**Background**

A household-goods brand sells small cleaning aids through supermarket chains, which reopen the price every year. It wants a small round robot that dry-mops hard floors by itself while the family is out. It should look like a toy, with a rabbit's face on top. Its buyers have never owned a robot and will not set one up.

**Goals**

- Wipe a lane at least 230 mm wide at 0.2 m/s or more.
- Pass under furniture with 75 mm of clearance. Wipe at least 25 mm in under edges that hang 15 mm above the floor.
- Leave a wall or corner unaided within 5 s.
- Run for 1.5 hours on a charge and recharge within 6 hours.
- Offer a short and a long run, each started by one finger with no more than 3 N at the middle of the control.
- Take washable or throw-away cloths up to 3 mm thick, changed without tools.

**Constraints**

- 50,000 a year, at a factory cost of no more than 9 euros without adapter and packaging. Bought parts must be available from several sources.
- Diameter up to 320 mm; mass up to 600 g.
- Supply 4.8 V, drawing no more than 1.3 W in normal running. It must charge from the brand's present adapter: 7.5 V, 0.5 A, barrel plug 3.5 × 1.35 mm, centre positive.
- Withstand a hand leaning on the top with 100 N and a plug pushed in with 50 N.
- Dry indoor floors with dust, hair and fluff. Household-appliance safety to IEC 60335-1, class III.
- The maker is a small-appliance firm with moulding, painting and assembly halls. Its regular suppliers cover toolmaking, castings, sheet metal, turned and headed parts, rubber, textiles and foam, electronics, springs and print.

## Design

**What the floor and the hand ask for**

I allow 500 g; the pieces add up to about 470 g. Three load cases matter:

- **Running:** the cloth's drag.
- **Blocked:** the robot must turn itself away.
- **Handled:** 100 N on top, all of which may reach the wheels, and 50 N on the charging socket.

**Steering on a nine-euro budget**

| Option | For | Against |
|---|---|---|
| Two driven wheels, a motor each, with bump sensing | Steers at will | Second motor and gearbox (about 48 g more), sensors, more board |
| One motor, wheel pair on a free swivel | No steering motor or bump sensors | Random path |

The price decides for one motor. Its upright shaft runs through the swivel and drives the wheel pair. On open floor the tyres hold the swivel straight. When the robot is blocked, a tyre slips and the shaft's torque swings the pair round until a direction is free. The axle trails the swivel axis by 2.5 mm, so a wall's push turns the wheels away from the wall. No lead crosses the joint.

**Reaching under edges**

A full-width body cannot enter a 15 mm gap. I keep the body about 196 mm across and put the cloth under a low skirt 280 mm across. The skirt's rim is 10.3 mm high, or 11.8 mm with a 3 mm cloth. The cloth reaches 131 − 98.1 = 33 mm beyond the body.

A skirt fixed at the height for a 1.5 mm cloth would be raised 1.5 mm by a 3 mm cloth and unload the tyres. So the skirt floats 2 mm each way on six hooks, and its own 0.7 N presses any cloth up to 3.5 mm thick. Two rings of hook tape hold both edges of the cloth.

**Wheels, gearing and motor**

With 32 mm tyres, 0.2 m/s needs 119 rpm. A 130-size motor turns at about 9,000 rpm with a cloth, so the ratio may be 75 at most. I take 4 × 4 × 4 = 64, which gives 141 rpm and 0.24 m/s. The last pair, at the axle, is 1 to 1.

| At the wheel axle | Torque |
|---|---|
| Cloth drag, 0.5 × 0.7 N × 16 mm | 6 mN m |
| Swing on a clean floor, 0.5 × 1.0 × 2.8 N × 16 mm | 22 mN m |
| Motor rated, 0.56 × 64 × 0.62 | 22 mN m |
| Motor stalled, 2.9 × 64 × 0.62 | 115 mN m |

A swing is short, so it may use the motor's reserve above its rating.

The motor lies flat, and a crown gear turns the drive upright. The can's top is then at 50.8 mm. Standing on the gearcase floor, tags, can and shaft would reach 35.1 + 3 + 25 + 9 = 72 mm; a 1.5 mm lid and a 2 mm shell would then bring it to more than the 75 mm allowed.

**Carrying a leaning hand**

The load goes from shell to chassis, drive screws, gearcase, thrust washer, swivel, axle and wheels.

- **Drive screws:** the wheels push the gearcase up off its posts, so four screws hold it down with 25 N each on average. On 6.4 mm of thread that is 25 / (π × 2.6 × 6.4) = 0.5 MPa in the ABS, which bears some 20 MPa in shear.
- **Thrust face:** 100 N on about 70 mm² is 1.4 MPa; moist nylon yields at about 40 MPa.
- **Axle:** each wheel carries 50 N, 3.8 mm outside the shoulder where the axle drops to 2.5 mm. That is 190 N mm / 1.53 mm³ = 124 MPa, which calls for steel. A hand 16.5 mm to one side can load one wheel alone: 248 MPa, about the yield of soft C10C.
- **Swivel journal:** 8 mm, in a bush about 12 mm long. Its 0.2 mm of play lets it rock by about one degree. The retaining clip has 0.5 mm of end play, so it cannot pinch the bush.

Two 16 mm idlers beside the battery keep the body level. Their axes are fixed, so they skid until the body trails behind the wheels.

**Ears as buttons**

Each ear is a cap on two short arms beyond its inner end, over a 1.6 N switch. It clicks at about 2.1 N in the middle: 1.6 × 30.8 / 28.8 = 1.7 N for the switch, and 0.4 N to bend the arms. One ear gives the short run, the other the long one; either stops a running robot.

**Pieces at 50,000 a year**

Moulds pay at this volume, and moulding puts bosses, pegs, hooks and gear teeth into the pieces at no extra operation. It asks for draft, thin even walls and few slides.

| Pieces | Material | Process |
|---|---|---|
| Shell, bow, chassis, swivel cover, idler hoods, battery strap | ABS | injection moulded |
| Ears | ABS | moulded, painted silver |
| Skirt | PP, flexes at the hooks | moulded, holes formed by pins |
| Gearcase, crown gear, output gear, crown wheel | PA6 | moulded |
| Lid, three pinion pieces, swivel case, hubs, idlers | acetal | moulded |
| Tyres | natural rubber | compression moulded |
| Drive shaft, axle | steel C10C | cold headed, knurled, nickel plated |
| Hook tape, battery pad | foam | die cut |
| Cloth | felt (microfibre nonwoven) | die cut |
| Control board | FR4 | etched, placed, soldered |

Every mesh pairs acetal with nylon. Only the swivel case needs slides, for its clip groove.

**Supply, board and leads**

Four AA nickel-metal-hydride cells give 4.8 V and 800 mAh. At the full 1.3 W they last 0.8 Ah / 0.27 A = 3 h. A 0.23 A current source charges them, with a 4.5 h limit; the six hours allowed make a fast charger needless. The pack has a thermistor and a 60 °C thermostat, and the board a resettable fuse. A rocker sunk in the underside cuts motor and logic off the pack.

Motor, battery, cells, switches and 2 mm pitch plugs are common types with several makers. All 21 screws are 2.6 × 8 mm. Four keyed plugs join the leads to the board, and two chassis clips hold the motor's pair.

**Assembly and service**

1. Press crown wheel and hubs on the axle and stretch the tyres on. Press the wheel pinion on the drive shaft.
2. Join swivel case, washer and gearcase with the clip. Fit pins, gears and motor.
3. Push the shaft up through the journal and press on the output gear. Fit axle, swivel cover and lid.
4. Screw the drive into the chassis. Add idlers, socket, rocker, battery and board, then the plugs.
5. Stake bow and ears to the shell and fix it with four screws from below.
6. Weld the hook tape to the skirt, clip the skirt on and press the cloth on.

The cloth peels off by hand. Four screws open the shell; two more and a plug free the battery, once the board above it is off.

**Check against the brief**

| Target | Verdict |
|---|---|
| Lane 230 mm | Met: 254 mm under the hook tape |
| 0.2 m/s | Met by calculation at 4.8 V: 0.24 m/s at the assumed motor speed. Missed at the 4.0 V cut-off: 0.2356 × 4.0 / 4.8 = 0.196 m/s; the cut-off must rise or the ratio drop |
| Under 75 mm | Met: 65 mm, or 66.5 mm if a thick cloth lifted the whole robot |
| 25 mm in under a 15 mm edge | Met: 29 mm under the hook tape, 33 mm to the cloth's edge |
| Free within 5 s | To be tested; estimate up to 3 s |
| 1.5 h run | Met by calculation: 3 h |
| Charge in 6 h | Met by calculation: 0.8 Ah / 0.23 A = 3.5 h before losses, cut off at 4.5 h; a flat pack's trickle start to be tested |
| Two runs, 3 N | Force met by calculation: 2.1 N in the middle; the two run times depend on the controller's firmware, which isn't in the model yet, to be written and tested |
| Cloth up to 3 mm, no tools | Met: 3.5 mm |
| 320 mm, 600 g | Met: 280 mm, 500 g |
| 4.8 V, 1.3 W | To be tested with the floor sensors; without them, 0.25 A at the motor's rating is 1.2 W, and a cloth takes less |
| Present adapter | Socket matches; four cells at 1.5 V leave 7.5 − 6.0 = 1.5 V for diode and current source, and 0.23 A is under 0.5 A; polarity and the adapter's low limit to be tested |
| 100 N on top | To be tested; screws and thrust face hold by calculation; the axle needs thicker ends or proof of its cold-worked strength; how far the dome and the gearcase floor bend is open |
| 50 N on the plug | To be tested; the panel's foot sees 50 × 11.8 / 22.6 = 26 MPa without its ribs |
| Dust, hair and fluff | Not shown: grip on dust is marginal, and soiled-floor runs must show whether axle and idlers need hair guards |
| IEC 60335-1, class III | To be tested |
| 9 euros | Not costed; pieces, moulds and floor sensors must be priced before release; one motor, no bump sensors, one screw size and common bought parts serve it |
| Several sources | To be tested; the types are common, but second sources must be sampled |

Safety at a stair is missed: nothing in the model senses an edge, and a door left open would let 500 g drop on a child below. Before release the robot needs floor sensors that stop it at an edge, whichever way it runs, and a trial at a stair. Still to be worked out are:

- how many sensors the chassis needs and where, so that one sees an edge on any side early enough to stop from 0.24 m/s before the robot tips;
- how they tell a drop from a dark floor or a dusty lens;
- their leads, their plug and their share of the board, the cost and the 1.3 W.

These weak spots remain; the second and third must be closed before release:

- The path is random, and a 9 mm strip along walls stays unwiped.
- On dust the swivel lets go at about 0.7 N, while drag reaches 0.6 N with the idlers skidding. Dirty tyres can make the robot run in curls. The tyres need more grip or the idlers less drag.
- The first mouldings must show that the journal's play does not hold the robot at a wall; otherwise the bush must fit closer.
- An ear needs about 5 N near its inner end.

design.py (build123d, millimetres) builds the pieces and their assembly, and ends with product, the parts list, where each made piece names the folder of its shop programs. Its other words: bodies: what moves as one, the first standing still; joins: how the copies of a body hold; joints: a tree, each at 0 in the pose drawn; holds_by: the pair that keeps a setting, or hand, or load; loose: taken away before the rest moves; lifted: off the floor for this move; stops: copies that meet at the end of a range; couples: gears, screws, belts and cables; followers: pushed along until they touch; rolls: how it runs on the floor; cables: drawn only; order: each copy with the way it comes from, and how far; show: about six seconds of the product at work; along: threaded on before the wire is fixed; limbs: a latch, tab or flap that bends as part of its piece; yearly: how many are made in a year; spec: the ratings, loads, sizes and flows of such a product; drives: what moves each axis; tools: tool points with their payload. Part 1 of 2:

FILE: design.py
"""Rabbit-face floor duster: one motor drives a swivelling pair of wheels; a clipped-on skirt carries the cloth.

The chin points to -x, which is the way it runs. Housing pieces are built about their own upright axis, with z from the floor.
"""
from functools import cache
from math import acos, asin, atan2, cos, degrees, hypot, pi, radians, sin, sqrt, tan

from build123d import *


HEIGHT = 65
WALL = 2
RIB = 1.5
DRAFT = 1
DEEP_DRAFT = 0.6  # tall posts and their cores
SCREW_D, SCREW_L, SCREW_HEAD_D, SCREW_HEAD_H = 2.6, 8, 4.9, 2.16  # pan-head tapping screw
PILOT_D, PILOT_L, CLEAR_D, BOSS_D = 2.1, 7.5, 2.9, 5.6
PLAY = 0.2  # running fits in moulded bores
CLOSE_PLAY = 0.1  # the gears' bores and the drive shaft's bearings, which run on steel
GRIP = 0.06  # moulded bores pressed on knurled steel; the knurl adds to it
PEG_D, PEG_HEAD_D, PEG_HEAD_H = 2.4, 4.4, 1.1  # heat-staked pegs

# Shell
SHELL_R, SHELL_FOOT = 97.6, 16
SHELL_BELLY, SHELL_SHOULDER = (96.9, 29), (95.3, 42)  # radius, height
DOME_TOP, DOME_R, DOME_EDGE = 56.2, 430, 91.3
STEP_FOOT = (93.3, 43.8)
HEAD_X, HEAD_RISE, HEAD_R = -38, 5.4, 260
HEAD_ROWS = [(-4.8, 1.03), (0.8, 0.88), (6.2, 0.45)]  # height over the dome's tangent plane, size of the outline
HEAD_HALF = [(-48, 0), (-45.5, 19), (-38.5, 36.5), (-28, 49), (-14, 54), (3, 52), (21, 44.5), (36, 32), (47, 16), (51, 0)]
RIDGE_TOP, RIDGE_R, RIDGE_TILT = 55.5, 135, 8.2  # the raised ears
RIDGE_ROWS = [(-3, 1.03, 1.14), (1.5, 0.97, 0.94), (5.6, 0.86, 0.55)]  # height, length and width of the outline
RIDGE_HALF = [(-43.5, 0), (-41.5, 6.5), (-31, 10.5), (-13, 12.5), (4, 12.5), (17, 9.8), (24.5, 5), (27, 0)]
GROOVE_W, GROOVE_DEPTH = 0.8, 0.35
FACE_ARCS = [[(-30, -13), (-22.8, -24), (-28.8, -32.3)],  # open eye
             [(-24.8, 33.3), (-27.7, 23.5), (-25.3, 13)],  # shut eye
             [(-72.5, 6.8), (-76.4, 3.9), (-78.4, 0)], [(-72.5, -6.8), (-76.4, -3.9), (-78.4, 0)]]  # mouth
FACE_LINES = [[(-27, 30), (-33.8, 32.2)], [(-27.6, 25.8), (-34.4, 27.2)], [(-27.7, 20.8), (-34, 21.7)], [(-27, 16.4), (-33.4, 16.6)],  # lashes
              [(-78.4, 0), (-71, 0)]]
LAMP_X, LAMP_HOLE = 36.4, 2.8
PORT_ANGLE, PORT_W, PORT_TOP, PORT_ARCH_R, PORT_Z = -45, 22, 26.3, 5, 25.3
FRAME_W, FRAME_TOP, FRAME_RISE = 31, 31.6, 0.5
TOWER_R, TOWER_ANGLES, TOWER_TOP = 79, (62, 118, 242, 298), 38  # shell screws

# Ear buttons
EAR_X, EAR_Y, EAR_SPLAY, EAR_TILT = 56.5, 27, 13, 10.8
EAR_L, EAR_W, EAR_GAP, EAR_CREST = 43.4, 17, 0.3, 57.4
EAR_CROWN = (38, 19)  # half axes of the ellipsoid that crowns it
EAR_FOOT, ARM_W, ARM_T, ARM_Y, ARM_ROOT, ARM_END = 46.5, 4, 1.2, 8, -31.5, -26  # two short arms are its hinge, beyond the inner tip
ARM_BEND, YOKE_H = (ARM_ROOT + ARM_END) / 2, 3.5  # a ribbed yoke joins them to the cap
EAR_PEGS = [(-35, -ARM_Y), (-35, ARM_Y)]
STEM_X, STEM_GAP = 2, 0.4  # the stem stands this gap over its switch
EAR_LEGS = [(-16.5, 0.5), (16, 1.25)]  # place, gap over the board: the stops land once the stem is 0.2 past the click

# Bow
BOW_X, BOW_CREST, BOW_ARCH_R, BOW_CROWN_R, BOW_EDGE = 11.5, 63.6, 135, 20, 1.2
BOW_HALF = [(6.8, 0), (2.6, 17), (-0.3, 30), (2, 41), (10.6, 24.5), (18.3, 39.5), (20.3, 28), (19.2, 14), (17.2, 0)]
BOW_HOLLOW = [(8.6, 0), (4.4, 17.5), (1.9, 29.5), (2.6, 33), (4, 33), (10.6, 20.8), (16.4, 31.8), (17.8, 31.8), (18.5, 27.5), (17.5, 14), (15.4, 0)]
KNOT_X, KNOT_L, KNOT_W = 12, 14.4, 7
BOW_PEGS, BOW_SEAT = [(10.2, -13), (10.2, 13)], 53.4

# Skirt and cloth
SKIRT_R, RIM_R, BAND_R, SKIRT_TOP, RIM_TOP = 140, 135.3, 127.5, 9.5, 10.3
FLANGE_R, SKIRT_BORE_R, WEB_T, SKIRT_UNDER = 95, 86, 1.2, 7
HOLE_D, HOLE_PITCH, HOLE_FLATS, HOLES_R = 3.2, 4.7, 8, RIM_R - 0.2
FLOAT = 2  # the skirt rises and falls so far on its hooks: its weight lies on any cloth up to 3.5 thick
HOOKS, HOOK_W, HOOK_T, HOOK_BARB, CATCH_TOP = 6, 8, 1.3, 1.2, 20
BARB_Z = CATCH_TOP + FLOAT
CLOTH_D, CLOTH_BORE, CLOTH_T = 262, 184, 1.5  # washable microfibre, hidden by the rim
# Two rings of foam-backed micro-hook tape hold both edges of the cloth and press it on the floor all round. They lie under the web,
# where band and flange locate them, and the cloth reaches over 3 beyond each
PATCHES, PATCH_W, PATCH_T, PATCH_GAP = 6, 7, 7.5, 1
PATCH_R, INNER_PATCH_R = BAND_R - PLAY - PATCH_W / 2, FLANGE_R + PLAY + PATCH_W / 2
PATCH_Z = SKIRT_TOP - WEB_T - PATCH_T  # the hooks sink 0.7 into the cloth

# Chassis
CHASSIS_R, CHASSIS_TOP = 95.2, 20
PAN_R, PAN_UNDER, LEDGE_UNDER = SKIRT_BORE_R - 0.5, 4.5, SKIRT_TOP + FLOAT
PAN_TOP, LEDGE_TOP = PAN_UNDER + WALL, LEDGE_UNDER + WALL
SWIVEL_X, WELL_R, WELL_TOP = -6, 30, 33.5
DRIVE_MOUNTS = [(21.5, 30.8), (-21.5, 30.8), (21.5, -30.8), (-40, -35)]  # from the swivel's axis
TOWER_D, TOWER_CORE_D, POST_CORE_D = 9.8, 6.4, 3.4
PANEL_R, PANEL_W, PANEL_TOP = 91.4, 28, 32  # wall that carries the charging socket
CLIPS, CLIP_TOP, WIRE_D = [(-38, -50), (2, -50)], 32, 1.3  # clips that pinch the motor's 26 AWG leads

# On-off rocker switch, sunk in the underside
POWER_X, POWER_Y, POWER_Z, POWER_PANEL_T, POCKET_L, POCKET_W = 8, 58, 8.5, 1.3, 22, 16
POWER_L, POWER_W, POWER_RIM, POWER_CUT_L, POWER_CUT_W, POWER_DEPTH = 15, 10.5, 1.5, 13.5, 8.5, 10.5
POWER_TILT, POWER_TABS, POWER_TAB_W, POWER_TAB_L = 11, (0, 5), 2.8, 6

# Idlers
IDLER_X, IDLER_Y, IDLER_D, IDLER_W = 52, 50, 16, 8
PIN_D, PIN_L, PIN_CHAMFER = 2, 14, 0.2  # ISO 2338
COLLAR_L, COLLAR_W, COLLAR_TOP, HOOD_SCREW_X = 18.4, 9.4, 14, 13

# Battery, four AA cells
CELL_D, PACK_L, PACK_X = 14.5, 51.5, 52.2
STRAP_X, STRAP_Y, STRAP_W, STRAP_Z = 48.5, 35.6, 12, 23
PAD_L, PAD_W, PAD_T, PAD_R = 54, 10, 3, 1

# Board
BOARD_X, BOARD_L, BOARD_W, BOARD_T, BOARD_R = 52, 48, 80, 1.6, 3
SWITCH_W, SWITCH_H, SWITCH_BODY_H, SWITCH_BUTTON_D, SWITCH_TRAVEL = 6, 9.5, 3.5, 3.5, 0.25
SWITCH_PINS, SWITCH_HOLE = (6.5, 4.5), 1.1
BOARD_TOP = EAR_FOOT - STEM_GAP - SWITCH_H
BOARD_Z = BOARD_TOP - BOARD_T
BOARD_SCREWS, BOARD_PEGS = [(17, 36), (17, -36)], [(-19, 35), (-19, -35)]  # from the board's middle
LAMP_SPACER, LAMP_PITCH, LAMP_PIN_HOLE = 11, 2.54, 0.9
HEADER_PITCH, HEADER_HOLE, HEADER_FRONT, PLUG_BACK, PLUG_Z = 2, 0.75, 6.25, 8.1, 2.5  # PH series, side entry
HEADERS = {"motor": (-5, HEADER_FRONT - BOARD_W / 2, 0, 2), "charge": (BOARD_L / 2 - HEADER_FRONT, -11, 90, 2),  # x, y, turn, poles
           "power": (-5, BOARD_W / 2 - HEADER_FRONT, 180, 2), "battery": (BOARD_L / 2 - HEADER_FRONT, 9, 90, 3)}

# Gear train, greased
MODULE, OUTPUT_MODULE, BACKLASH, SHIFT = 0.5, 0.8, 0.05, 0.3
MOTOR_TEETH, CROWN_TEETH, PINION_TEETH, WHEEL_TEETH, OUTPUT_PINION_TEETH, OUTPUT_TEETH = 10, 40, 12, 48, 10, 40
CENTRES = MODULE * (PINION_TEETH + WHEEL_TEETH) / 2
OUTPUT_CENTRES = OUTPUT_MODULE * (OUTPUT_PINION_TEETH + OUTPUT_TEETH) / 2
MIDDLE_ANGLE, CROWN_ANGLE = -90, 165  # at these, each mesh stands tooth in gap
RATIO = CROWN_TEETH / MOTOR_TEETH * WHEEL_TEETH / PINION_TEETH * OUTPUT_TEETH / OUTPUT_PINION_TEETH
MOTOR_RATED, MOTOR_STALL, MOTOR_RPM, EFFICIENCY = 0.00056, 0.0029, 9000, 0.62  # at 4.8 V: N m, and speed with a cloth
MOTOR_D, MOTOR_FLATS, MOTOR_L, MOTOR_BOSS_D, MOTOR_BOSS_H, MOTOR_SHAFT_D, MOTOR_SHAFT_L, MOTOR_TAB_L = 20.1, 15.1, 25, 6.1, 1.6, 2, 9, 3  # 130 can
MOTOR_Z, MOTOR_OFF, MOTOR_TAB_Y, MOTOR_PINION_L = 43.2, 17.5, 6.6, 6
CASE_FLOOR, CASE_TOP, ROOM_R, OUTPUT_ROOM_R, BAY_L, BAY_W = WELL_TOP + 1.6, 48.8, 14.2, 18.4, 36, 20.8
BUSH_D, BUSH_TOP, THRUST_D, CASE_RIB_H = 12, 42.6, 13, 9
OUTPUT_Z, OUTPUT_T, OUTPUT_HUB_L, GEAR_TOP, GEAR_HUB_D = 45.2, 3, 3.4, 48.4, 4.6
MIDDLE_Z, MIDDLE_WHEEL_Z, MIDDLE_WHEEL_T = 38.1, 41.6, 2.5
# The crown lies under the motor's pinion, so that tooth force and weight both press it on its seat.
CROWN_Z, CROWN_ROOT, CROWN_T, CROWN_PINION_TOP = 38.1, MOTOR_Z - 3.3, 1.2, 44.5
CROWN_TOOTH = [(0, 9.9, (-3.3, 3.3), 11.2, (-4, 4)), (0.5, 9.9, (-2.5, 2.5), 11.2, (-2.8, 2.8)),  # height; radius and flank angles, inside and outside
               (1.15, 9.95, (-1.25, 1.25), 11.15, (-0.7, 0.7))]
GEAR_PIN_Z, GEAR_PIN_L, PIN_SEAT_D, PIN_LID_D = 34.6, 16, PIN_D - 0.05, PIN_D + 0.04  # the pins are pressed in the case, and the lid steadies them
LID_SCREWS = [(0, 22), (17.6, -23), (-52, -2)]

# Swivel and wheels
WHEEL_D, WHEEL_W, TRACK, TRAIL = 32, 6, 33, 2.5  # the axle trails the swivel's axis, so that a wall's push turns the wheels away from it
HUB_D, HUB_RIDGE, HUB_RIDGE_W, HUB_KEYS, HUB_KEY_W = 26, 0.7, 2, 6, 3  # lugs of the tyre lie in notches of the hub's ridge
TREADS, TYRE_BORE = 24, 25.4
AXLE_MODULE, AXLE_TEETH, AXLE_ROOT, CROWN_WHEEL_T, CROWN_WHEEL_HUB = 0.8, 18, 8.4, 1.6, 3.2
CROWN_WHEEL_PLAY = 0.15  # its short hub bears on the swivel's wall, which lies between it and the wheel's hub and so sets the depth of the mesh
AXLE_TOOTH = [(0, 7.8, (-26.2, -11.5), 8.9, (-24.7, -7.7)), (1.6, 7.9, (-21.5, -16.3), 8.75, (-18.3, -16))]  # skewed for the offset pinion
BOX_L, BOX_W, BOX_WALL, BOX_ROOF, BOX_TOP, BOX_SCREW_X, END_PLAY = 28.6, 25, 1.9, 26.8, 28.6, 16.3, 0.2
WHEEL_PINION_Z, WHEEL_PINION_T, WHEEL_PINION_TOP = 22.4, 3.6, BOX_ROOF - END_PLAY
JOURNAL_D, JOURNAL_TOP = 8, OUTPUT_Z - END_PLAY  # journal and bush have the same draft, and bear on each other over 12
WASHER_D, WASHER_BORE, WASHER_T = 16, 8.4, 1.6  # nylon washer M8
ECLIP_PLAY = 0.5  # the clip only keeps a lifted swivel from falling out, and never pinches the nylon bush
ECLIP_Z, ECLIP_BORE, ECLIP_D, ECLIP_T = BUSH_TOP + ECLIP_PLAY, 6, 12, 0.7  # DIN 6799 size 6
DISC_R, DISC_Z, DISC_T = WELL_R - 1.5, 4, 1.6
# Shaft and axle are stepped alike at both ends: each gear and hub is pressed to a shoulder, and no knurl meets a bore but its own.
SHAFT_D, SEAT_D, COLLAR_D, SHAFT_END_L, ROD_CHAMFER = 3.5, 2.5, 4.5, 6.2, 0.3
AXLE_Z, SHAFT_Z, SHAFT_HALF = WHEEL_D / 2, (WHEEL_PINION_TOP + OUTPUT_Z) / 2, (OUTPUT_Z - WHEEL_PINION_TOP) / 2
SHAFT_STEPS = [(SHAFT_D, SHAFT_HALF), (SEAT_D, SHAFT_HALF + SHAFT_END_L)]  # diameter, and how far it reaches from the middle
AXLE_STEPS = [(COLLAR_D, AXLE_ROOT - CROWN_WHEEL_HUB), (SHAFT_D, BOX_W / 2 + END_PLAY), (SEAT_D, (TRACK + WHEEL_W) / 2)]

# Charging socket for a 3.5 x 1.35 barrel plug
SOCKET_FLANGE_D, SOCKET_NECK_D, SOCKET_FLATS, SOCKET_L, SOCKET_TAG_L, SOCKET_TAG_PITCH = 10.2, 8, 7.3, 12, 5, 2.6

UP = (Align.CENTER, Align.CENTER, Align.MIN)
DOWN = (Align.CENTER, Align.CENTER, Align.MAX)
CUT = Mode.SUBTRACT


def polar(r, angle, about=(0, 0)):
    return about[0] + r * cos(radians(angle)), about[1] + r * sin(radians(angle))


def dome(r, sink=0):
    """Height of the plain dome at radius r."""
    return DOME_TOP - sink - DOME_R + sqrt(DOME_R**2 - r**2)


MIDDLE_AT = polar(OUTPUT_CENTRES, MIDDLE_ANGLE)
CROWN_AT = polar(CENTRES, CROWN_ANGLE, MIDDLE_AT)
MOTOR_X, MOTOR_Y = CROWN_AT[0] - MOTOR_OFF, CROWN_AT[1]
BAY_X = MOTOR_X - 12.5
TOWERS = [polar(TOWER_R, a) for a in TOWER_ANGLES]
IDLERS = [(IDLER_X, -IDLER_Y), (IDLER_X, IDLER_Y)]
STRAP_SCREWS = [(STRAP_X, -STRAP_Y), (STRAP_X, STRAP_Y)]
HOOK_ANGLES = [360 / HOOKS * (k + 0.5) for k in range(HOOKS)]
EAR_PLACES = [Location((EAR_X, s * EAR_Y, 0), (0, 0, s * EAR_SPLAY)) for s in (-1, 1)]
SWITCHES = [polar(STEM_X, s * EAR_SPLAY, (EAR_X - BOARD_X, s * EAR_Y)) for s in (-1, 1)]
POSTS = ([(SWIVEL_X + x, y, WELL_TOP) for x, y in DRIVE_MOUNTS] + [(x, y, STRAP_Z) for x, y in STRAP_SCREWS]
         + [(BOARD_X + x, y, BOARD_Z) for x, y in BOARD_SCREWS])


# ---- Features that several pieces share; each works on the part being built

def post(x, y, d, z0, z1, draft=0.0, mode=Mode.ADD):
    """A round post or hole: d across at z0, narrowing toward z1 by the draft."""
    high = abs(z1 - z0)
    with Locations(Location((x, y, z0), (0 if z1 > z0 else 180, 0, 0))):
        if draft:
            Cone(d / 2, d / 2 - high * tan(radians(draft)), high, align=UP, mode=mode)
        else:
            Cylinder(d / 2, high, align=UP, mode=mode)


def pad(x, y, long, wide, z0, z1, r=0.0, draft=DRAFT, turn=0.0, mode=Mode.ADD):
    """A rectangular pad, rib or pocket: long by wide at z0, narrowing toward z1 by the draft."""
    with BuildSketch(Plane((x, y, z0), (*polar(1, turn), 0), (0, 0, 1 if z1 > z0 else -1))) as outline:
        RectangleRounded(long, wide, r) if r else Rectangle(long, wide)
    extrude(outline.sketch, abs(z1 - z0), taper=draft, mode=mode)


def lead_in(x, y, d, z, way):
    """A chamfer at the mouth of a hole that runs up (1) or down (-1) from z."""
    post(x, y, d + 0.6, z, z + 0.4 * way, 45, CUT)


def pilot(x, y, z, way, depth=PILOT_L):
    post(x, y, PILOT_D, z, z + way * depth, DEEP_DRAFT, CUT)
    lead_in(x, y, PILOT_D, z, way)


def peg(x, y, z_root, z_seat, staked):
    """A peg that hangs down through a seat: with its staked head, or as moulded, of the same volume."""
    post(x, y, PEG_D, z_root, z_seat)
    if staked:
        post(x, y, PEG_HEAD_D, z_seat, z_seat - PEG_HEAD_H)
    else:
        post(x, y, PEG_D, z_seat, z_seat - PEG_HEAD_H * (PEG_HEAD_D / PEG_D) ** 2)


def turned(points, mode=Mode.ADD):
    """Revolves an outline of (radius, height) about z."""
    with BuildSketch(Plane.XZ) as outline:
        Polygon(*points, align=None)
    revolve(outline.sketch, Axis.Z, mode=mode)


def mirrored(half):
    """The whole of an outline whose half runs from the x axis to the x axis."""
    return half + [(x, -y) for x, y in half[-2:0:-1]]


def spur(module, teeth, shift, z0, z1):
    """Involute teeth of 20 degrees, one of them on +x."""
    angle = radians(20)
    base = module * teeth / 2 * cos(angle)
    root, tip = module * (teeth / 2 - 1.25 + shift), module * (teeth / 2 + 1 + shift)
    start = max(base, root)

    def half(r):
        roll = acos(min(base / r, 1))
        return degrees((module * (pi / 2 + 2 * shift * tan(angle)) - BACKLASH) / (module * teeth) + tan(angle) - angle - tan(roll) + roll)

    flank = (start, 0.55 * start + 0.45 * tip, tip)
    with BuildSketch(Plane.XY.offset(z0)) as outline:
        with BuildLine():
            for k in range(teeth):
                at = 360 * k / teeth
                for side in (-1, 1):
                    ThreePointArc(*[polar(r, at + side * half(r)) for r in flank])
                    if root < base:
                        Line(polar(root, at + side * half(base)), polar(base, at + side * half(base)))
                Line(polar(tip, at - half(tip)), polar(tip, at + half(tip)))
                Line(polar(root, at + half(start)), polar(root, at + 360 / teeth - half(start)))
        make_face()
    extrude(outline.sketch, z1 - z0, dir=(0, 0, 1))


def crown_teeth(rows, teeth, z_root, way):
    """A ring of face teeth that stand up (1) or hang down (-1) from z_root."""
    with BuildPart() as tooth:
        for high, inner, (a0, a1), outer, (b0, b1) in rows:
            with BuildSketch(Plane.XY.offset(z_root + way * high)):
                Polygon(polar(inner, a0), polar(outer, b0), polar(outer, b1), polar(inner, a1), align=None)
        loft(ruled=True)
    with PolarLocations(0, teeth):
        add(tooth.part)


# ---- Shell, ears and bow

def tangent_plane(x, y, z, tilt, turn=0.0):
    """A plane through (x, y, z) that falls by tilt along its own x."""
    return Plane(Location((x, y, z), (0, 0, turn)) * Rot(0, tilt, 0))


def cushion(plane, sections, crown, crown_r):
    """A raised shape: sides that roll inward through a few outlines, under a spherical top."""
    with BuildPart() as body:
        for high, points in sections:
            with BuildSketch(plane.offset(high)):
                make_face(Edge.make_spline(points, periodic=True, parameters=list(range(len(points) + 1))))
        loft()
        with Locations(crown.location * Pos(0, 0, -crown_r)):
            Sphere(crown_r, rotation=(90, 0, 0), mode=Mode.INTERSECT)
    return body.part


@cache
def head():
    plane = tangent_plane(HEAD_X, 0, dome(HEAD_X), degrees(asin(HEAD_X / DOME_R)))
    sections = [(high, [(x * size, y * size) for x, y in mirrored(HEAD_HALF)]) for high, size in HEAD_ROWS]
    return cushion(plane, sections, plane.offset(HEAD_RISE), HEAD_R)


@cache
def ridge():
    plane = tangent_plane(0, 0, dome(hypot(EAR_X, EAR_Y)), RIDGE_TILT)
    middle = (RIDGE_HALF[0][0] + RIDGE_HALF[-1][0]) / 2
    sections = [(high, [(middle + (x - middle) * long, y * wide) for x, y in mirrored(RIDGE_HALF)]) for high, long, wide in RIDGE_ROWS]
    return cushion(plane, sections, tangent_plane(0, 0, RIDGE_TOP, EAR_TILT), RIDGE_R)


@cache
def drum(sink=0.0):
    """The shell's round body: its outside, or the face that lies sink beneath it."""
    foot, belly, shoulder = [(r - sink, z) for r, z in ((SHELL_R, SHELL_FOOT), SHELL_BELLY, SHELL_SHOULDER)]
    with BuildPart() as body:
        with BuildSketch(Plane.XZ):
            with BuildLine():
                Polyline((0, dome(0, sink)), (0, SHELL_FOOT), foot)
                if sink > 0:
                    shoulder, edge = (shoulder[0] + 0.1 * sink, shoulder[1] - 0.6 * sink), (DOME_EDGE - 0.6 * sink, dome(DOME_EDGE - 0.6 * sink, sink))
                    Line(shoulder, edge)
                else:
                    step, edge = (STEP_FOOT[0] - sink, STEP_FOOT[1]), (DOME_EDGE, dome(DOME_EDGE, sink))
                    RadiusArc(step, shoulder, 2.2)
                    RadiusArc(edge, step, 3)
                ThreePointArc(foot, belly, shoulder)
                RadiusArc((0, dome(0, sink)), edge, DOME_R)
            make_face()
        revolve(axis=Axis.Z)
    return body.part


@cache
def skin(sink=0.0):
    """The drum with the rabbit's head and ears raised on it."""
    with BuildPart() as body:
        add(drum(sink))
        with Locations((0, 0, -sink)):
            add(head())
            with Locations(*EAR_PLACES):
                add(ridge())
    return body.part


def port_plane():
    """Upright, across the charging port, looking out."""
    return Plane((*polar(PANEL_R, PORT_ANGLE), 0), (*polar(1, PORT_ANGLE + 90), 0), (*polar(1, PORT_ANGLE), 0))


@cache
def port_frame():
    with BuildPart() as frame:
        with BuildSketch(port_plane()) as outline:
            Polygon((-FRAME_W / 2 - 0.5, SHELL_FOOT), (FRAME_W / 2 + 0.5, SHELL_FOOT), (FRAME_W / 2, FRAME_TOP), (-FRAME_W / 2, FRAME_TOP), align=None)
            fillet(outline.vertices().group_by(Axis.Y)[-1], 4)
        extrude(amount=10)
        add(drum(-FRAME_RISE), mode=Mode.INTERSECT)
    return frame.part


def make_shell(staked=True):
    with BuildPart() as room:
        add(skin(WALL))
        for x, y in TOWERS:
            post(x, y, BOSS_D, TOWER_TOP, DOME_TOP, -DEEP_DRAFT, CUT)  # screw bosses
        for x, y in BOW_PEGS:
            post(x, y, 5, BOW_SEAT, DOME_TOP + 2, mode=CUT)  # flat seats for the bow's staked heads
        for place, side in zip(EAR_PLACES, (-1, 1)):
            x, y, _ = (place * Pos(EAR_PEGS[0][0], 0)).position
            pad(x, y, 1.5, 22, HEIGHT - 3, EAR_FOOT + ARM_T, draft=DEEP_DRAFT, turn=side * EAR_SPLAY, mode=CUT)  # seat of the ear's arms
            for at in EAR_PEGS:
                x, y, _ = (place * Pos(*at)).position
                pad(x, y, 6.4, 1.5, HEIGHT - 3, EAR_FOOT + ARM_T, draft=DEEP_DRAFT, turn=side * EAR_SPLAY, mode=CUT)
                post(x, y, PEG_D + 0.1, EAR_FOOT + ARM_T, HEIGHT - 3, -DEEP_DRAFT, CUT)
    with BuildPart() as face_lines:
        with BuildSketch(Plane.XY.offset(HEIGHT)):
            for points in FACE_ARCS:
                SlotArc(Edge.make_three_point_arc(*points), GROOVE_W)
            for points in FACE_LINES:
                SlotArc(Edge.make_line(*points), GROOVE_W)
        extrude(amount=-14, dir=(0, 0, 1))
        with Locations((0, 0, -GROOVE_DEPTH)):
            add(head(), mode=CUT)
    with BuildPart() as shell:
        add(skin())
        add(port_frame())
        add(face_lines.part, mode=CUT)
        add(room.part, mode=CUT)
        with BuildSketch(Plane.XY.offset(EAR_FOOT - 2)):
            with Locations(*EAR_PLACES):
                Ellipse(EAR_L / 2 + EAR_GAP, EAR_W / 2 + EAR_GAP)
            with Locations((LAMP_X, 0)):
                Circle(LAMP_HOLE / 2)
            with Locations(*BOW_PEGS):
                Circle((PEG_D + PLAY) / 2)
        extrude(amount=20, mode=CUT)
        with BuildSketch(port_plane()) as port:
            Polygon((-PORT_W / 2 - 0.3, SHELL_FOOT - 1), (PORT_W / 2 + 0.3, SHELL_FOOT - 1), (PORT_W / 2, PORT_TOP), (-PORT_W / 2, PORT_TOP), align=None)
            fillet(port.vertices().group_by(Axis.Y)[-1], 1)
            with Locations((0, PORT_Z)):
                Circle(PORT_ARCH_R)
        extrude(amount=10, mode=CUT)
        for x, y in TOWERS:
            pilot(x, y, TOWER_TOP, 1, 8.5)
        for place in EAR_PLACES:
            for at in EAR_PEGS:
                x, y, _ = (place * Pos(*at)).position
                peg(x, y, EAR_FOOT + ARM_T, EAR_FOOT, staked)
    return shell.part


def ear_cap(sink):
    """The button's oval: a crown on drafted sides, or the face that lies sink beneath them."""
    middle = tangent_plane(0, 0, EAR_CREST, EAR_TILT).offset(-EAR_CROWN[1])
    with BuildPart() as crown:
        with BuildSketch(middle):
            Ellipse(EAR_CROWN[0] - sink, EAR_CROWN[1] - sink)
            split(bisect_by=Plane.XZ)
        revolve(axis=Axis(middle.origin, middle.x_dir))
    with BuildPart() as cap:
        for z in (EAR_FOOT, HEIGHT):
            less = sink + (z - RIDGE_TOP + 1.5) * tan(radians(DRAFT))
            with BuildSketch(Plane.XY.offset(z)):
                Ellipse(EAR_L / 2 - less, EAR_W / 2 - less)
        loft(ruled=True)
        add(crown.part, mode=Mode.INTERSECT)
    return cap.part


def make_ear():
    with BuildPart() as legs:  # stops that land on the board
        for x, gap in EAR_LEGS:
            for turn in (0, 90):
                pad(x, 0, 4.4, RIB, HEIGHT - 5, BOARD_TOP + gap, draft=DEEP_DRAFT, turn=turn)
    with BuildPart() as hollow:
        add(ear_cap(RIB))
        pad(STEM_X, 0, 1.3, EAR_W, HEIGHT - 6, EAR_FOOT, draft=DEEP_DRAFT, mode=CUT)  # cross that presses the switch
        pad(STEM_X, 0, 6, 1.3, HEIGHT - 6, EAR_FOOT, draft=DEEP_DRAFT, mode=CUT)
        add(legs.part, mode=CUT)
    with BuildPart() as ear:
        add(ear_cap(0))
        with BuildSketch(Plane.XY.offset(EAR_FOOT)):
            root, side = EAR_PEGS[0][0], ARM_Y + ARM_W / 2
            Polygon((root, -side), (ARM_END + 3, -side), (-EAR_L / 4, -EAR_W / 3), (-EAR_L / 4, EAR_W / 3), (ARM_END + 3, side), (root, side), align=None)
            with Locations((root, 0)):
                RectangleRounded(2 * (ARM_ROOT - root), 2 * side + 3, 1)
            with Locations((ARM_BEND, 0)):
                RectangleRounded(ARM_END - ARM_ROOT, 2 * ARM_Y - ARM_W, 0.5, mode=CUT)
            with Locations(*EAR_PEGS):
                Circle((PEG_D + PLAY) / 2, mode=CUT)
        extrude(amount=ARM_T)
        pad(ARM_END + 0.8, 0, ARM_T, 2 * side - 0.6, EAR_FOOT + ARM_T, EAR_FOOT + YOKE_H)  # ribs of the yoke
        for y in (-3, 3):
            pad(ARM_END + 4, y, 6.4, ARM_T, EAR_FOOT + ARM_T, EAR_FOOT + YOKE_H)
        add(hollow.part, mode=CUT)
        add(legs.part.split(Plane.XY.offset(EAR_FOOT), Keep.BOTTOM))
    return ear.part


def bow_wings(outline, sink):
    """Both wings, arched along their length and crowned across it."""
    with BuildPart() as wings:
        with BuildSketch(Plane.XY.offset(BOW_SEAT - 2)) as plan:
            Polygon(*(outline + [(x, -y) for x, y in outline[-2:0:-1]]), align=None)
            if not sink:
                corners = lambda *rows: [v for v in plan.vertices() if any(hypot(v.X - outline[k][0], abs(v.Y) - outline[k][1]) < 0.01 for k in rows)]
                for rows, radius in (((3, 5), 2), ((4,), 0.8), ((2, 6), 14), ((1, 7), 60), ((0, 8), 4)):
                    fillet(corners(*rows), radius)
        extrude(amount=HEIGHT - BOW_SEAT + 2, dir=(0, 0, 1))
        draft([f for f in wings.faces() if abs(f.normal_at().Z) < 0.01], Plane.XY.offset(DOME_TOP), DRAFT)
        with Locations(Location((BOW_X, 0, BOW_CREST - BOW_ARCH_R), (0, 90, 0))):
            Torus(BOW_ARCH_R - BOW_CROWN_R, BOW_CROWN_R - sink, mode=Mode.INTERSECT)
        if not sink:
            fillet(wings.faces().filter_by(GeomType.TORUS).edges(), BOW_EDGE)
    return wings.part


def make_bow(staked=True):
    with BuildPart() as knot:
        pad(KNOT_X, 0, KNOT_L, KNOT_W, BOW_SEAT, HEIGHT + 1, 2.6, 2)
        with Locations(Location((KNOT_X, 0, HEIGHT - 13), (90, 0, 0))):
            Cylinder(13, 2 * KNOT_W, mode=Mode.INTERSECT)
        fillet(knot.faces().sort_by(Axis.Z)[-1].edges(), 1.8)
    with BuildPart() as bow:
        add(bow_wings(BOW_HALF, 0))
        add(knot.part)
        add(bow_wings(BOW_HOLLOW, RIB), mode=CUT)
        add(skin(), mode=CUT)
        for x, y in BOW_PEGS:
            post(x, y, PEG_D, DOME_TOP, BOW_CREST - 1.4, -DEEP_DRAFT)
            peg(x, y, DOME_TOP, BOW_SEAT, staked)
    return bow.part


# ---- Skirt and cloth

def skirt_holes():
    """Straight columns, every other one shifted by half a pitch."""
    count = range(-int(SKIRT_R / HOLE_PITCH) - 1, int(SKIRT_R / HOLE_PITCH) + 1)
    grid = [((i + 0.5) * HOLE_PITCH, (j + (0.25 if i % 2 else -0.25)) * HOLE_PITCH) for i in count for j in count]
    return [at for at in grid if FLANGE_R + HOLE_D / 2 + 0.2 < hypot(*at) < RIM_R]


def skirt_plain():
    """Flange, web, band and rim, with the hooks, before the holes."""
    web = SKIRT_TOP - WEB_T
    with BuildPart() as hook:
        with BuildSketch(Plane.XZ):
            r, top = SKIRT_BORE_R - 0.1, BARB_Z
            Polygon((r, SKIRT_UNDER), (r + HOOK_T + 0.3, SKIRT_UNDER), (r + HOOK_T - 0.1, top + 3), (r + 0.1, top + 3),
                    (r - 0.2 - HOOK_BARB, top + 0.6), (r - 0.2 - HOOK_BARB, top), (r - 0.2, top), align=None)
        extrude(amount=HOOK_W / 2, both=True)
        pad(SKIRT_BORE_R, 0, 10, HOOK_W - 0.1, SKIRT_UNDER, top + 4, mode=Mode.INTERSECT)
    with BuildPart() as skirt:
        with BuildSketch(Plane.XZ) as section:
            Polygon((SKIRT_BORE_R, SKIRT_UNDER), (FLANGE_R - 0.5, SKIRT_UNDER), (FLANGE_R, web), (BAND_R, web), (BAND_R + 0.1, SKIRT_UNDER),
                    (RIM_R + 0.6, SKIRT_UNDER), (RIM_R + 0.8, web), (SKIRT_R - 2, web), (SKIRT_R - 1.8, SKIRT_UNDER),  # cored under the rim
                    (SKIRT_R - 0.7, SKIRT_UNDER), (SKIRT_R, web), (SKIRT_R - 0.1, RIM_TOP), (RIM_R + 0.6, RIM_TOP), (RIM_R, SKIRT_TOP),
                    (FLANGE_R - 1.7, SKIRT_TOP), (FLANGE_R - 1.9, web), (SKIRT_BORE_R + 1.9, web), (SKIRT_BORE_R + 1.7, SKIRT_TOP),  # cored flange
                    (SKIRT_BORE_R, SKIRT_TOP), align=None)
            fillet([v for v in section.vertices() if v.Y == RIM_TOP], 1.2)
        revolve(axis=Axis.Z)
        with PolarLocations(0, HOOKS, HOOK_ANGLES[0]):
            add(hook.part)
    return skirt.part


def skirt_pins():
    """What the holes take out of the web; the rim cuts the outermost short."""
    web = Plane.XY.offset(SKIRT_TOP - WEB_T)
    with BuildPart() as pin:
        with BuildSketch(web):
            RegularPolygon(HOLE_D / (1 + cos(pi / HOLE_FLATS)), HOLE_FLATS)  # round within 0.07
        extrude(amount=2 * WEB_T)
    hole, inside_rim = pin.solid(), Solid.make_cylinder(HOLES_R, 2 * WEB_T, web)
    return [Pos(*at) * hole if hypot(*at) < HOLES_R - HOLE_D / 2 - 0.1 else (Pos(*at) * hole & inside_rim).solid() for at in skirt_holes()]


def make_skirt():
    with BuildPart() as skirt:
        add(skirt_plain())
        add(skirt_pins(), mode=CUT)
    return skirt.part


def patch_angle(r):
    """The angle that one patch of a ring spans."""
    return 360 / PATCHES - degrees(PATCH_GAP / r)


def hook_patch(r):
    """An arc about z, its middle on +x; the hooks' tips lie on z = 0."""
    with BuildPart() as patch:
        with BuildSketch(Plane.XZ.rotated((0, 0, -patch_angle(r) / 2))):
            with Locations((r, PATCH_T / 2)):
                Rectangle(PATCH_W, PATCH_T)
        revolve(axis=Axis.Z, revolution_arc=patch_angle(r))
    return patch.part


def make_hook_patch():
    return hook_patch(PATCH_R)


def make_inner_hook_patch():
    return hook_patch(INNER_PATCH_R)


def make_cloth():
    with BuildPart() as cloth:
        post(0, 0, CLOTH_D, 0, CLOTH_T)
        post(0, 0, CLOTH_BORE, 0, CLOTH_T, mode=CUT)
    return cloth.part



def make_chassis():
    with BuildPart() as catch:  # rib for one skirt hook
        pad(PAN_R - 1, 0, 1.9, HOOK_W + 2, LEDGE_TOP - 1, CATCH_TOP, draft=0.8)
    with BuildPart() as chassis:
        turned([(0, PAN_UNDER), (PAN_R - 0.9, PAN_UNDER), (PAN_R - 0.2, PAN_UNDER + 1), (PAN_R, LEDGE_UNDER), (CHASSIS_R - 0.3, LEDGE_UNDER),
                (CHASSIS_R, CHASSIS_TOP - 0.6), (CHASSIS_R - 0.5, CHASSIS_TOP), (CHASSIS_R - 1.8, CHASSIS_TOP), (CHASSIS_R - 2.1, LEDGE_TOP),
                (PAN_R - WALL, LEDGE_TOP), (PAN_R - WALL - 0.3, PAN_TOP), (0, PAN_TOP)])
        post(SWIVEL_X, 0, 2 * (WELL_R + 2.1), PAN_TOP, WELL_TOP, DEEP_DRAFT)  # well for the swivel
        for x, y in DRIVE_MOUNTS[:3]:
            turn = degrees(atan2(y, x))
            pad(*polar(WELL_R + 3.5, turn, (SWIVEL_X, 0)), 5, 1.6, PAN_TOP, WELL_TOP - 2, draft=DEEP_DRAFT, turn=turn)  # ties its posts to it
        for x, y in TOWERS:
            post(x, y, TOWER_D, PAN_TOP, TOWER_TOP + 1.5, DEEP_DRAFT)
        for x, y, top in POSTS:
            post(x, y, BOSS_D + 0.4, top, PAN_TOP, -DEEP_DRAFT)
        for x, y in BOARD_PEGS:
            post(BOARD_X + x, y, BOSS_D + 0.4, BOARD_Z, PAN_TOP, -DEEP_DRAFT)
            post(BOARD_X + x, y, PEG_D + 0.2, BOARD_Z, BOARD_TOP + 0.8, 4)
        for side in (-1, 1):  # battery pocket
            pad(STRAP_X, side * (2 * CELL_D + 1.1), 22, RIB, PAN_TOP, PAN_TOP + 9)
            pad(PACK_X - PACK_L / 2 - 1, side * 1.5 * CELL_D, RIB, 9, PAN_TOP, PAN_TOP + 8)
        pad(PACK_X + PACK_L / 2 + 1, 0, RIB, 2 * CELL_D + 2, PAN_TOP, PAN_TOP + 8)
        pad(POWER_X, POWER_Y, POCKET_L + 3.6, POCKET_W + 3.6, PAN_TOP, POWER_Z + POWER_PANEL_T, 4)
        for x, y in IDLERS:
            pad(x, y, COLLAR_L + 3.6, COLLAR_W + 3.6, PAN_TOP, COLLAR_TOP, 2)
            pad(x, y, 5.6, PIN_L + 3.8, PAN_TOP, COLLAR_TOP, 1.5)
            for side in (-1, 1):
                post(x + side * HOOD_SCREW_X, y, BOSS_D, COLLAR_TOP, PAN_TOP, -DRAFT)
        for x, y in CLIPS:
            pad(x, y, 1.8, 7, PAN_TOP, CLIP_TOP, draft=DEEP_DRAFT)
        with PolarLocations(0, HOOKS, HOOK_ANGLES[0]):
            add(catch.part)
        x, y = polar(PANEL_R - 1, PORT_ANGLE)
        pad(x, y, 2.2, PANEL_W, LEDGE_TOP, PANEL_TOP, draft=DEEP_DRAFT, turn=PORT_ANGLE)
        for side in (-1, 1):  # ribs behind it take the plug's push; its ends are filled out to the outer wall
            pad(*polar(side * (PANEL_W / 2 - 3), PORT_ANGLE + 90, polar(PANEL_R - 3.2, PORT_ANGLE)), 3.8, RIB, LEDGE_TOP, PANEL_TOP - 2, draft=DEEP_DRAFT, turn=PORT_ANGLE)
            pad(*polar(side * (PANEL_W / 2 - 2.2), PORT_ANGLE + 90, polar(PANEL_R + 0.6, PORT_ANGLE)), 2.4, 4, LEDGE_TOP, CHASSIS_TOP - 0.3, turn=PORT_ANGLE)
        post(SWIVEL_X, 0, 2 * WELL_R + 0.6, WELL_TOP, PAN_UNDER, DEEP_DRAFT, CUT)
        for x, y in TOWERS:
            post(x, y, TOWER_CORE_D, PAN_UNDER, TOWER_TOP - WALL, DEEP_DRAFT, CUT)
            post(x, y, CLEAR_D, TOWER_TOP - WALL, TOWER_TOP, mode=CUT)
            post(x, y, BOSS_D + 0.7, TOWER_TOP + 1.5, TOWER_TOP, 10, CUT)  # centres the shell's boss
        for x, y, top in POSTS:
            post(x, y, POST_CORE_D, PAN_UNDER, top - PILOT_L, DEEP_DRAFT, CUT)
            pilot(x, y, top, -1)
        for x, y in BOARD_PEGS:
            post(BOARD_X + x, y, POST_CORE_D, PAN_UNDER, BOARD_Z - RIB, DEEP_DRAFT, CUT)
        for x, y in IDLERS:
            pad(x, y, COLLAR_L + 0.3, COLLAR_W + 0.3, COLLAR_TOP, PAN_UNDER, 0.5, mode=CUT)
            pad(x, y, PIN_D + 0.25, PIN_L + 0.4, COLLAR_TOP, (IDLER_D - PIN_D) / 2, draft=DEEP_DRAFT, mode=CUT)
            for side in (-1, 1):
                pilot(x + side * HOOD_SCREW_X, y, COLLAR_TOP, -1)
        pad(POWER_X, POWER_Y, POCKET_L, POCKET_W, PAN_UNDER, POWER_Z, 2.5, 3, mode=CUT)  # the on-off switch lies above the underside
        pad(POWER_X, POWER_Y, POWER_CUT_L, POWER_CUT_W, POWER_Z, POWER_Z + POWER_PANEL_T, draft=0, mode=CUT)
        for x, y in CLIPS:
            pad(x, y, 4, WIRE_D - 0.1, CLIP_TOP, CLIP_TOP - 5, draft=DEEP_DRAFT, mode=CUT)
        for turn in HOOK_ANGLES:  # the first window is narrow and keeps the skirt from turning
            pad(*polar(PAN_R + 1.8, turn), 3.5, HOOK_W + (0.1 if turn == HOOK_ANGLES[0] else 1.4), LEDGE_UNDER, LEDGE_TOP, draft=0, turn=turn, mode=CUT)
        with BuildSketch(port_plane().offset(0.5)):  # slot that keys the socket by its flats
            half, low = SOCKET_FLATS / 2 + 0.1, PORT_Z - SOCKET_NECK_D / 2 - 0.05
            Polygon((-1.8, low), (1.8, low), (half, low + 2), (half + 0.2, PANEL_TOP), (-half - 0.2, PANEL_TOP), (-half, low + 2), align=None)
        extrude(amount=-3, mode=CUT)
    return chassis.part


def make_idler():
    """Along z, about its middle."""
    r, half, bore = IDLER_D / 2, IDLER_W / 2, (PIN_D + PLAY) / 2
    side = [(bore, half), (bore + 0.3, half + 0.4), (2.5, half + 0.4), (2.6, 0.75), (r - 1.8, 0.75), (r - 1.7, half), (r - 0.6, half), (r - 0.1, half - 0.6)]
    with BuildPart() as idler:
        turned(side + [(r, 0)] + [(x, -z) for x, z in side[::-1]])
    return idler.part


def make_idler_hood():
    with BuildPart() as hood:
        with BuildSketch(Plane.XY.offset(COLLAR_TOP)):
            RectangleRounded(COLLAR_L + 3, PIN_L + 3.4, 2)
            SlotCenterToCenter(2 * HOOD_SCREW_X, 7)
            with GridLocations(2 * HOOD_SCREW_X, 0, 2, 1):
                Circle(CLEAR_D / 2, mode=CUT)
        extrude(amount=RIB)
        pad(0, 0, IDLER_D + 0.4, COLLAR_W + 2 * RIB, COLLAR_TOP + RIB, IDLER_D + 1 + RIB, 1.5, 3)
        pad(0, 0, IDLER_D - 2.6, COLLAR_W, COLLAR_TOP, IDLER_D + 1, 0.5, 3, mode=CUT)
        for side in (-1, 1):  # prongs that bear on the pin's ends
            pad(0, side * (PIN_L / 2 - 1), PIN_D, 2, COLLAR_TOP, (IDLER_D + PIN_D) / 2)
    return hood.part


def make_battery_strap():
    with BuildPart() as strap:
        pad(0, 0, STRAP_W, 2 * STRAP_Y + 8, 0, WALL, 4)
        for side in (-1, 1):
            pad(side * (STRAP_W / 2 - 1.2), 0, 1.3, 2 * STRAP_Y - 2, WALL, WALL + 3)
            post(0, side * STRAP_Y, CLEAR_D, 0, WALL, mode=CUT)
    return strap.part


def make_battery_pad():
    with BuildPart() as foam:
        pad(0, 0, PAD_W, PAD_L, 0, PAD_T, PAD_R, 0)
    return foam.part


def header_pins(name):
    x, y, turn, poles = HEADERS[name]
    return [polar((k - (poles - 1) / 2) * HEADER_PITCH, turn, (x, y)) for k in range(poles)]


def make_board():
    with BuildPart() as board:
        with BuildSketch():
            RectangleRounded(BOARD_L, BOARD_W, BOARD_R)
            with Locations(*BOARD_SCREWS, *BOARD_PEGS):
                Circle(CLEAR_D / 2, mode=CUT)
            with Locations(*SWITCHES), GridLocations(*SWITCH_PINS, 2, 2):
                Circle(SWITCH_HOLE / 2, mode=CUT)
            with Locations((LAMP_X - BOARD_X, 0)), GridLocations(LAMP_PITCH, 0, 2, 1):
                Circle(LAMP_PIN_HOLE / 2, mode=CUT)
            with Locations(*[at for name in HEADERS for at in header_pins(name)]):
                Circle(HEADER_HOLE / 2, mode=CUT)
        extrude(amount=BOARD_T)
    return board.part


# ---- Gearbox, about the swivel's axis

def gear_room(grow, z0, z1, draft_angle, mode=Mode.ADD):
    """The outline round the three gears, grow larger than their room."""
    with BuildSketch(Plane.XY.offset(z0)) as outline:
        Polygon((0, 0), CROWN_AT, MIDDLE_AT, align=None)
        offset(amount=ROOM_R + grow)
    face = outline.sketch.face()
    extrude(face if (face.normal_at().Z > 0) == (z1 > z0) else -face, abs(z1 - z0), taper=draft_angle, mode=mode)
    post(0, 0, 2 * (OUTPUT_ROOM_R + grow), z0, z1, draft_angle, mode)


def make_gearcase():
    with BuildPart() as case:
        with BuildSketch(Plane.XY.offset(WELL_TOP)):
            Circle(WELL_R + 1.9)
            for x, y in DRIVE_MOUNTS + LID_SCREWS[1:]:
                SlotCenterPoint((x / 2, y / 2), (x, y), 9)
            with Locations((BAY_X, MOTOR_Y)):
                RectangleRounded(BAY_L + 4.6, BAY_W + 4.6, 3.3)
        extrude(amount=CASE_FLOOR - WELL_TOP)
        gear_room(2.3, WELL_TOP, CASE_FLOOR, 0)
        gear_room(1.8, CASE_FLOOR, CASE_TOP, DEEP_DRAFT)
        pad(BAY_X, MOTOR_Y, BAY_L + 3.6, BAY_W + 3.6, CASE_FLOOR, CASE_TOP, 2.8, DEEP_DRAFT)
        for x, y in LID_SCREWS:
            post(x, y, BOSS_D, CASE_TOP, CASE_FLOOR, -DEEP_DRAFT)
        for x, y in DRIVE_MOUNTS[:2]:  # ribs carry the wheels' load out to the screws
            turn = degrees(atan2(y, x))
            pad(*polar(hypot(x, y) - 16, turn), 25, RIB, CASE_FLOOR, CASE_FLOOR + CASE_RIB_H, draft=DEEP_DRAFT, turn=turn)
        gear_room(0.15, CASE_TOP, CASE_FLOOR, DEEP_DRAFT, CUT)
        pad(BAY_X, MOTOR_Y, BAY_L + 0.3, BAY_W + 0.3, CASE_TOP, CASE_FLOOR, 1.2, DEEP_DRAFT, mode=CUT)
        pad(MOTOR_X + 0.9, MOTOR_Y, 1.7, BAY_W + 2, CASE_FLOOR, CASE_TOP - 2.4, draft=DEEP_DRAFT)  # bulkhead that centres the motor's boss
        with BuildSketch(Plane.YZ.offset(MOTOR_X)):
            with Locations((MOTOR_Y, MOTOR_Z)):
                Circle(MOTOR_BOSS_D / 2 + 0.05)
                Polygon((-MOTOR_BOSS_D / 2 - 0.05, 0), (MOTOR_BOSS_D / 2 + 0.05, 0), (MOTOR_BOSS_D / 2 + 0.3, 5), (-MOTOR_BOSS_D / 2 - 0.3, 5), align=None)
        extrude(amount=2, mode=CUT)
        pad(MOTOR_X - MOTOR_L - 0.85, MOTOR_Y, RIB, BAY_W + 2, CASE_FLOOR, MOTOR_Z - 3.6)  # stop behind the motor
        for along in (4, 17):
            pad(MOTOR_X - along, MOTOR_Y, RIB, 12, CASE_FLOOR, MOTOR_Z - MOTOR_FLATS / 2)  # the motor lies on these
        for side in (-1, 1):  # notches for its leads
            pad(BAY_X - BAY_L / 2 - 1, MOTOR_Y + side * MOTOR_TAB_Y, 5, WIRE_D + 0.8, CASE_TOP, MOTOR_Z - 1, mode=CUT)
        post(0, 0, THRUST_D, WELL_TOP, BOX_TOP + WASHER_T, DRAFT)
        post(0, 0, BUSH_D, CASE_FLOOR, BUSH_TOP, DRAFT)
        turned([(WELL_R - 1.3, WELL_TOP), (WELL_R - 1.2, WELL_TOP - 1.5), (WELL_R - 0.2, WELL_TOP - 1.5), (WELL_R + 0.2, WELL_TOP)])  # spigot in the well
        post(0, 0, JOURNAL_D + PLAY, BOX_TOP, BUSH_TOP, DEEP_DRAFT, CUT)
        lead_in(0, 0, JOURNAL_D + PLAY, BOX_TOP + WASHER_T, 1)
        for (x, y), top in ((MIDDLE_AT, MIDDLE_Z), (CROWN_AT, CROWN_Z)):
            post(x, y, GEAR_HUB_D, top - 0.05, CASE_FLOOR, -DRAFT)
            post(x, y, PIN_SEAT_D, top, GEAR_PIN_Z, mode=CUT)
            lead_in(x, y, PIN_SEAT_D, top - 0.05, -1)
        for x, y in LID_SCREWS:
            pilot(x, y, CASE_TOP, -1, CASE_TOP - CASE_FLOOR)
        for x, y in DRIVE_MOUNTS:
            post(x, y, CLEAR_D, WELL_TOP, CASE_FLOOR, mode=CUT)
    return case.part

def make_gearcase_lid():
    top, motor_top, pin_top = CASE_TOP + RIB, MOTOR_Z + MOTOR_FLATS / 2 + 0.05, GEAR_PIN_Z + GEAR_PIN_L + 0.2
    with BuildPart() as lip:  # overlaps the case's wall and locates the lid
        gear_room(0.05, CASE_TOP, CASE_TOP - 1.8, 5)
        gear_room(-1.1, CASE_TOP - 1.8, CASE_TOP, 2, CUT)
        pad(BAY_X, MOTOR_Y, BAY_L + 1, BAY_W + 1, CASE_TOP - 2, CASE_TOP, draft=0, mode=CUT)
    with BuildPart() as lid:
        gear_room(1.7, CASE_TOP, top, 0)
        pad(BAY_X, MOTOR_Y, BAY_L + 3.4, BAY_W + 3.4, CASE_TOP, top, 2.7, 0)
        for x, y in LID_SCREWS:
            post(x, y, BOSS_D + 0.4, CASE_TOP, top)
            post(x, y, CLEAR_D, CASE_TOP, top, mode=CUT)
        add(lip.part)
        pad(MOTOR_X - MOTOR_L / 2, MOTOR_Y, MOTOR_L + 3.8, 20.6, top, motor_top + RIB, 2, 5)  # hump that holds the motor down
        pad(MOTOR_X - MOTOR_L / 2, MOTOR_Y, MOTOR_L + 0.8, 17.6, CASE_TOP, motor_top, 0.5, 5, mode=CUT)
        for x, y in (MIDDLE_AT, CROWN_AT):  # end stops of the gears
            post(x, y, GEAR_HUB_D, CASE_TOP, GEAR_TOP + END_PLAY / 2, DRAFT)
        for (x, y), d, low, high in (((0, 0), SEAT_D + CLOSE_PLAY, CASE_TOP, OUTPUT_Z + SHAFT_END_L + 2 * END_PLAY),
                                     *[(at, PIN_LID_D, GEAR_TOP + END_PLAY / 2, pin_top) for at in (MIDDLE_AT, CROWN_AT)]):
            post(x, y, d + 3, top, high + 1.3, 10)
            post(x, y, d, low, high, mode=CUT)
            lead_in(x, y, d, low, 1)
    return lid.part


def bore(d, z0, z1):
    """Its shaft enters at z0."""
    post(0, 0, d, z0, z1, mode=CUT)
    lead_in(0, 0, d, z0, 1 if z1 > z0 else -1)


def make_motor_pinion():
    with BuildPart() as pinion:
        spur(MODULE, MOTOR_TEETH, SHIFT, 0, MOTOR_PINION_L)
        bore(MOTOR_SHAFT_D - 0.04, 0, MOTOR_PINION_L)
    return pinion.part


def make_crown_gear():
    with BuildPart() as gear:
        post(0, 0, 2 * CROWN_TOOTH[0][3] + 0.3, CROWN_ROOT - CROWN_T, CROWN_ROOT)
        crown_teeth(CROWN_TOOTH, CROWN_TEETH, CROWN_ROOT, 1)
        spur(MODULE, PINION_TEETH, SHIFT, CROWN_ROOT, CROWN_PINION_TOP)
        post(0, 0, GEAR_HUB_D, CROWN_PINION_TOP, GEAR_TOP, DRAFT)
        post(0, 0, GEAR_HUB_D, CROWN_ROOT - CROWN_T, CROWN_Z, DRAFT)
        bore(PIN_D + CLOSE_PLAY, CROWN_Z, GEAR_TOP)
    return gear.part


def make_middle_gear():
    top = MIDDLE_WHEEL_Z + MIDDLE_WHEEL_T
    with BuildPart() as gear:
        spur(MODULE, WHEEL_TEETH, -SHIFT, MIDDLE_WHEEL_Z, top)
        turned([(2.3, MIDDLE_WHEEL_Z), (9.8, MIDDLE_WHEEL_Z), (9.7, top - RIB), (2.4, top - RIB)], CUT)  # cored web
        spur(OUTPUT_MODULE, OUTPUT_PINION_TEETH, SHIFT, top, GEAR_TOP)
        post(0, 0, GEAR_HUB_D, MIDDLE_WHEEL_Z, MIDDLE_Z, DRAFT)
        bore(PIN_D + CLOSE_PLAY, MIDDLE_Z, GEAR_TOP)
    return gear.part


def make_output_gear():
    with BuildPart() as gear:
        spur(OUTPUT_MODULE, OUTPUT_TEETH, -SHIFT, 0, OUTPUT_T)
        turned([(3.2, 1.8), (12.7, 1.8), (12.8, OUTPUT_T), (3.1, OUTPUT_T)], CUT)
        post(0, 0, 6.2, OUTPUT_T, OUTPUT_HUB_L, DRAFT)
        bore(SEAT_D - GRIP, 0, OUTPUT_HUB_L)
    return gear.part


# ---- Swivel and wheels

def rod(d, length, ends):
    with BuildPart() as wire:
        post(0, 0, d, 0, length)
        chamfer(wire.edges().filter_by(GeomType.CIRCLE), ends)
    return wire.part


def stepped_half(steps):
    """The outline of a stepped rod from its middle to one end, with a small cone at the root of each shoulder."""
    points = []
    for (d, reach), (less, _) in zip(steps, steps[1:]):
        points += [(d / 2, reach), (less / 2 + 0.2, reach), (less / 2, reach + 0.2)]
    d, reach = steps[-1]
    return points + [(d / 2, reach - ROD_CHAMFER), (d / 2 - ROD_CHAMFER, reach), (0, reach)]


def stepped_rod(steps):
    """Along z, about its middle."""
    half = stepped_half(steps)
    with BuildPart() as wire:
        turned([(r, -z) for r, z in half[::-1]] + half)
    return wire.part


def make_drive_shaft():
    """Knurled under both gears."""
    return stepped_rod(SHAFT_STEPS)


def make_axle():
    """Knurled under both hubs, and on each side of the collar for the crown wheel."""
    return stepped_rod(AXLE_STEPS)


def make_wheel_pinion():
    top = WHEEL_PINION_TOP - WHEEL_PINION_Z
    with BuildPart() as pinion:
        spur(AXLE_MODULE, AXLE_TEETH, 0, 0, WHEEL_PINION_T)
        post(0, 0, 6.6, WHEEL_PINION_T, top, DRAFT)
        turned([(3.1, 0), (4.6, 0), (4.5, 1.6), (3.2, 1.6)], CUT)
        bore(SEAT_D - GRIP, top, 0)
    return pinion.part


def make_crown_wheel():
    """Its teeth stand on z = 0."""
    back = AXLE_ROOT - (BOX_W / 2 - BOX_WALL - CROWN_WHEEL_PLAY)
    with BuildPart() as wheel:
        post(0, 0, 2 * AXLE_TOOTH[0][3] + 0.4, 0, -CROWN_WHEEL_T)
        crown_teeth(AXLE_TOOTH, AXLE_TEETH, 0, 1)
        post(0, 0, 7, 0, CROWN_WHEEL_HUB, DRAFT)
        post(0, 0, 7, -CROWN_WHEEL_T, back, DRAFT)
        bore(SHAFT_D - GRIP, CROWN_WHEEL_HUB, back)
    return wheel.part


def axle_bore():
    with Locations(Location((TRAIL, 0, AXLE_Z), (90, 0, 0))):
        Cylinder((SHAFT_D + PLAY) / 2, BOX_W + 2, mode=CUT)


def make_swivel_case():
    with BuildPart() as case:
        pad(0, 0, BOX_L, BOX_W, AXLE_Z, BOX_TOP, 3)
        for side in (-1, 1):
            post(side * BOX_SCREW_X, 0, BOSS_D, AXLE_Z, AXLE_Z + 8.5, DRAFT)
            post(side * BOX_SCREW_X, 0, BOSS_D - 0.6, AXLE_Z, AXLE_Z - 1, 10)  # spigot in the cover
            pilot(side * BOX_SCREW_X, 0, AXLE_Z - 1, 1)
        pad(0, 0, BOX_L - 2 * BOX_WALL, BOX_W - 2 * BOX_WALL, AXLE_Z, BOX_ROOF, 1.1, mode=CUT)
        r, groove = JOURNAL_D / 2 - (ECLIP_Z - BOX_TOP) * tan(radians(DEEP_DRAFT)), ECLIP_Z + ECLIP_T + 0.05
        turned([(0, BOX_TOP), (JOURNAL_D / 2, BOX_TOP), (r, ECLIP_Z), (ECLIP_BORE / 2, ECLIP_Z), (ECLIP_BORE / 2, groove), (r, groove),
                (r, JOURNAL_TOP - 0.3), (r - 0.3, JOURNAL_TOP), (0, JOURNAL_TOP)])
        post(0, 0, SHAFT_D + CLOSE_PLAY, BOX_ROOF, BOX_ROOF + 3, mode=CUT)  # the drive shaft's lower bearing; above it the bore widens
        post(0, 0, SHAFT_D + CLOSE_PLAY, BOX_ROOF + 3, JOURNAL_TOP, -DEEP_DRAFT, CUT)
        lead_in(0, 0, SHAFT_D + CLOSE_PLAY, BOX_ROOF, 1)
        axle_bore()
    return case.part


def make_swivel_cover():
    floor = DISC_Z + DISC_T
    with BuildPart() as cover:
        turned([(0, DISC_Z), (DISC_R, DISC_Z), (DISC_R - 0.1, floor + 3), (DISC_R - 1.4, floor + 3), (DISC_R - 1.5, floor), (0, floor)])
        pad(0, 0, BOX_L + 0.2, BOX_W + 0.2, floor, AXLE_Z, 3.1, DEEP_DRAFT)
        for side in (-1, 1):
            post(side * BOX_SCREW_X, 0, 9, floor, AXLE_Z, DRAFT)
        pad(0, 0, BOX_L - 2 * BOX_WALL, BOX_W - 2 * BOX_WALL, AXLE_Z, floor, 1.1, DEEP_DRAFT, mode=CUT)
        for side in (-1, 1):
            x = side * BOX_SCREW_X
            post(x, 0, 5.6, DISC_Z, AXLE_Z - 3, DEEP_DRAFT, CUT)
            post(x, 0, CLEAR_D, AXLE_Z - 3, AXLE_Z - 1, mode=CUT)
            post(x, 0, BOSS_D - 0.5, AXLE_Z, AXLE_Z - 1, 10, CUT)
            pad(TRAIL, side * (TRACK / 2 + 0.1), 26.4, WHEEL_W + 1.6, floor, DISC_Z, 1, 0, mode=CUT)  # the wheels reach through
        axle_bore()
    return cover.part
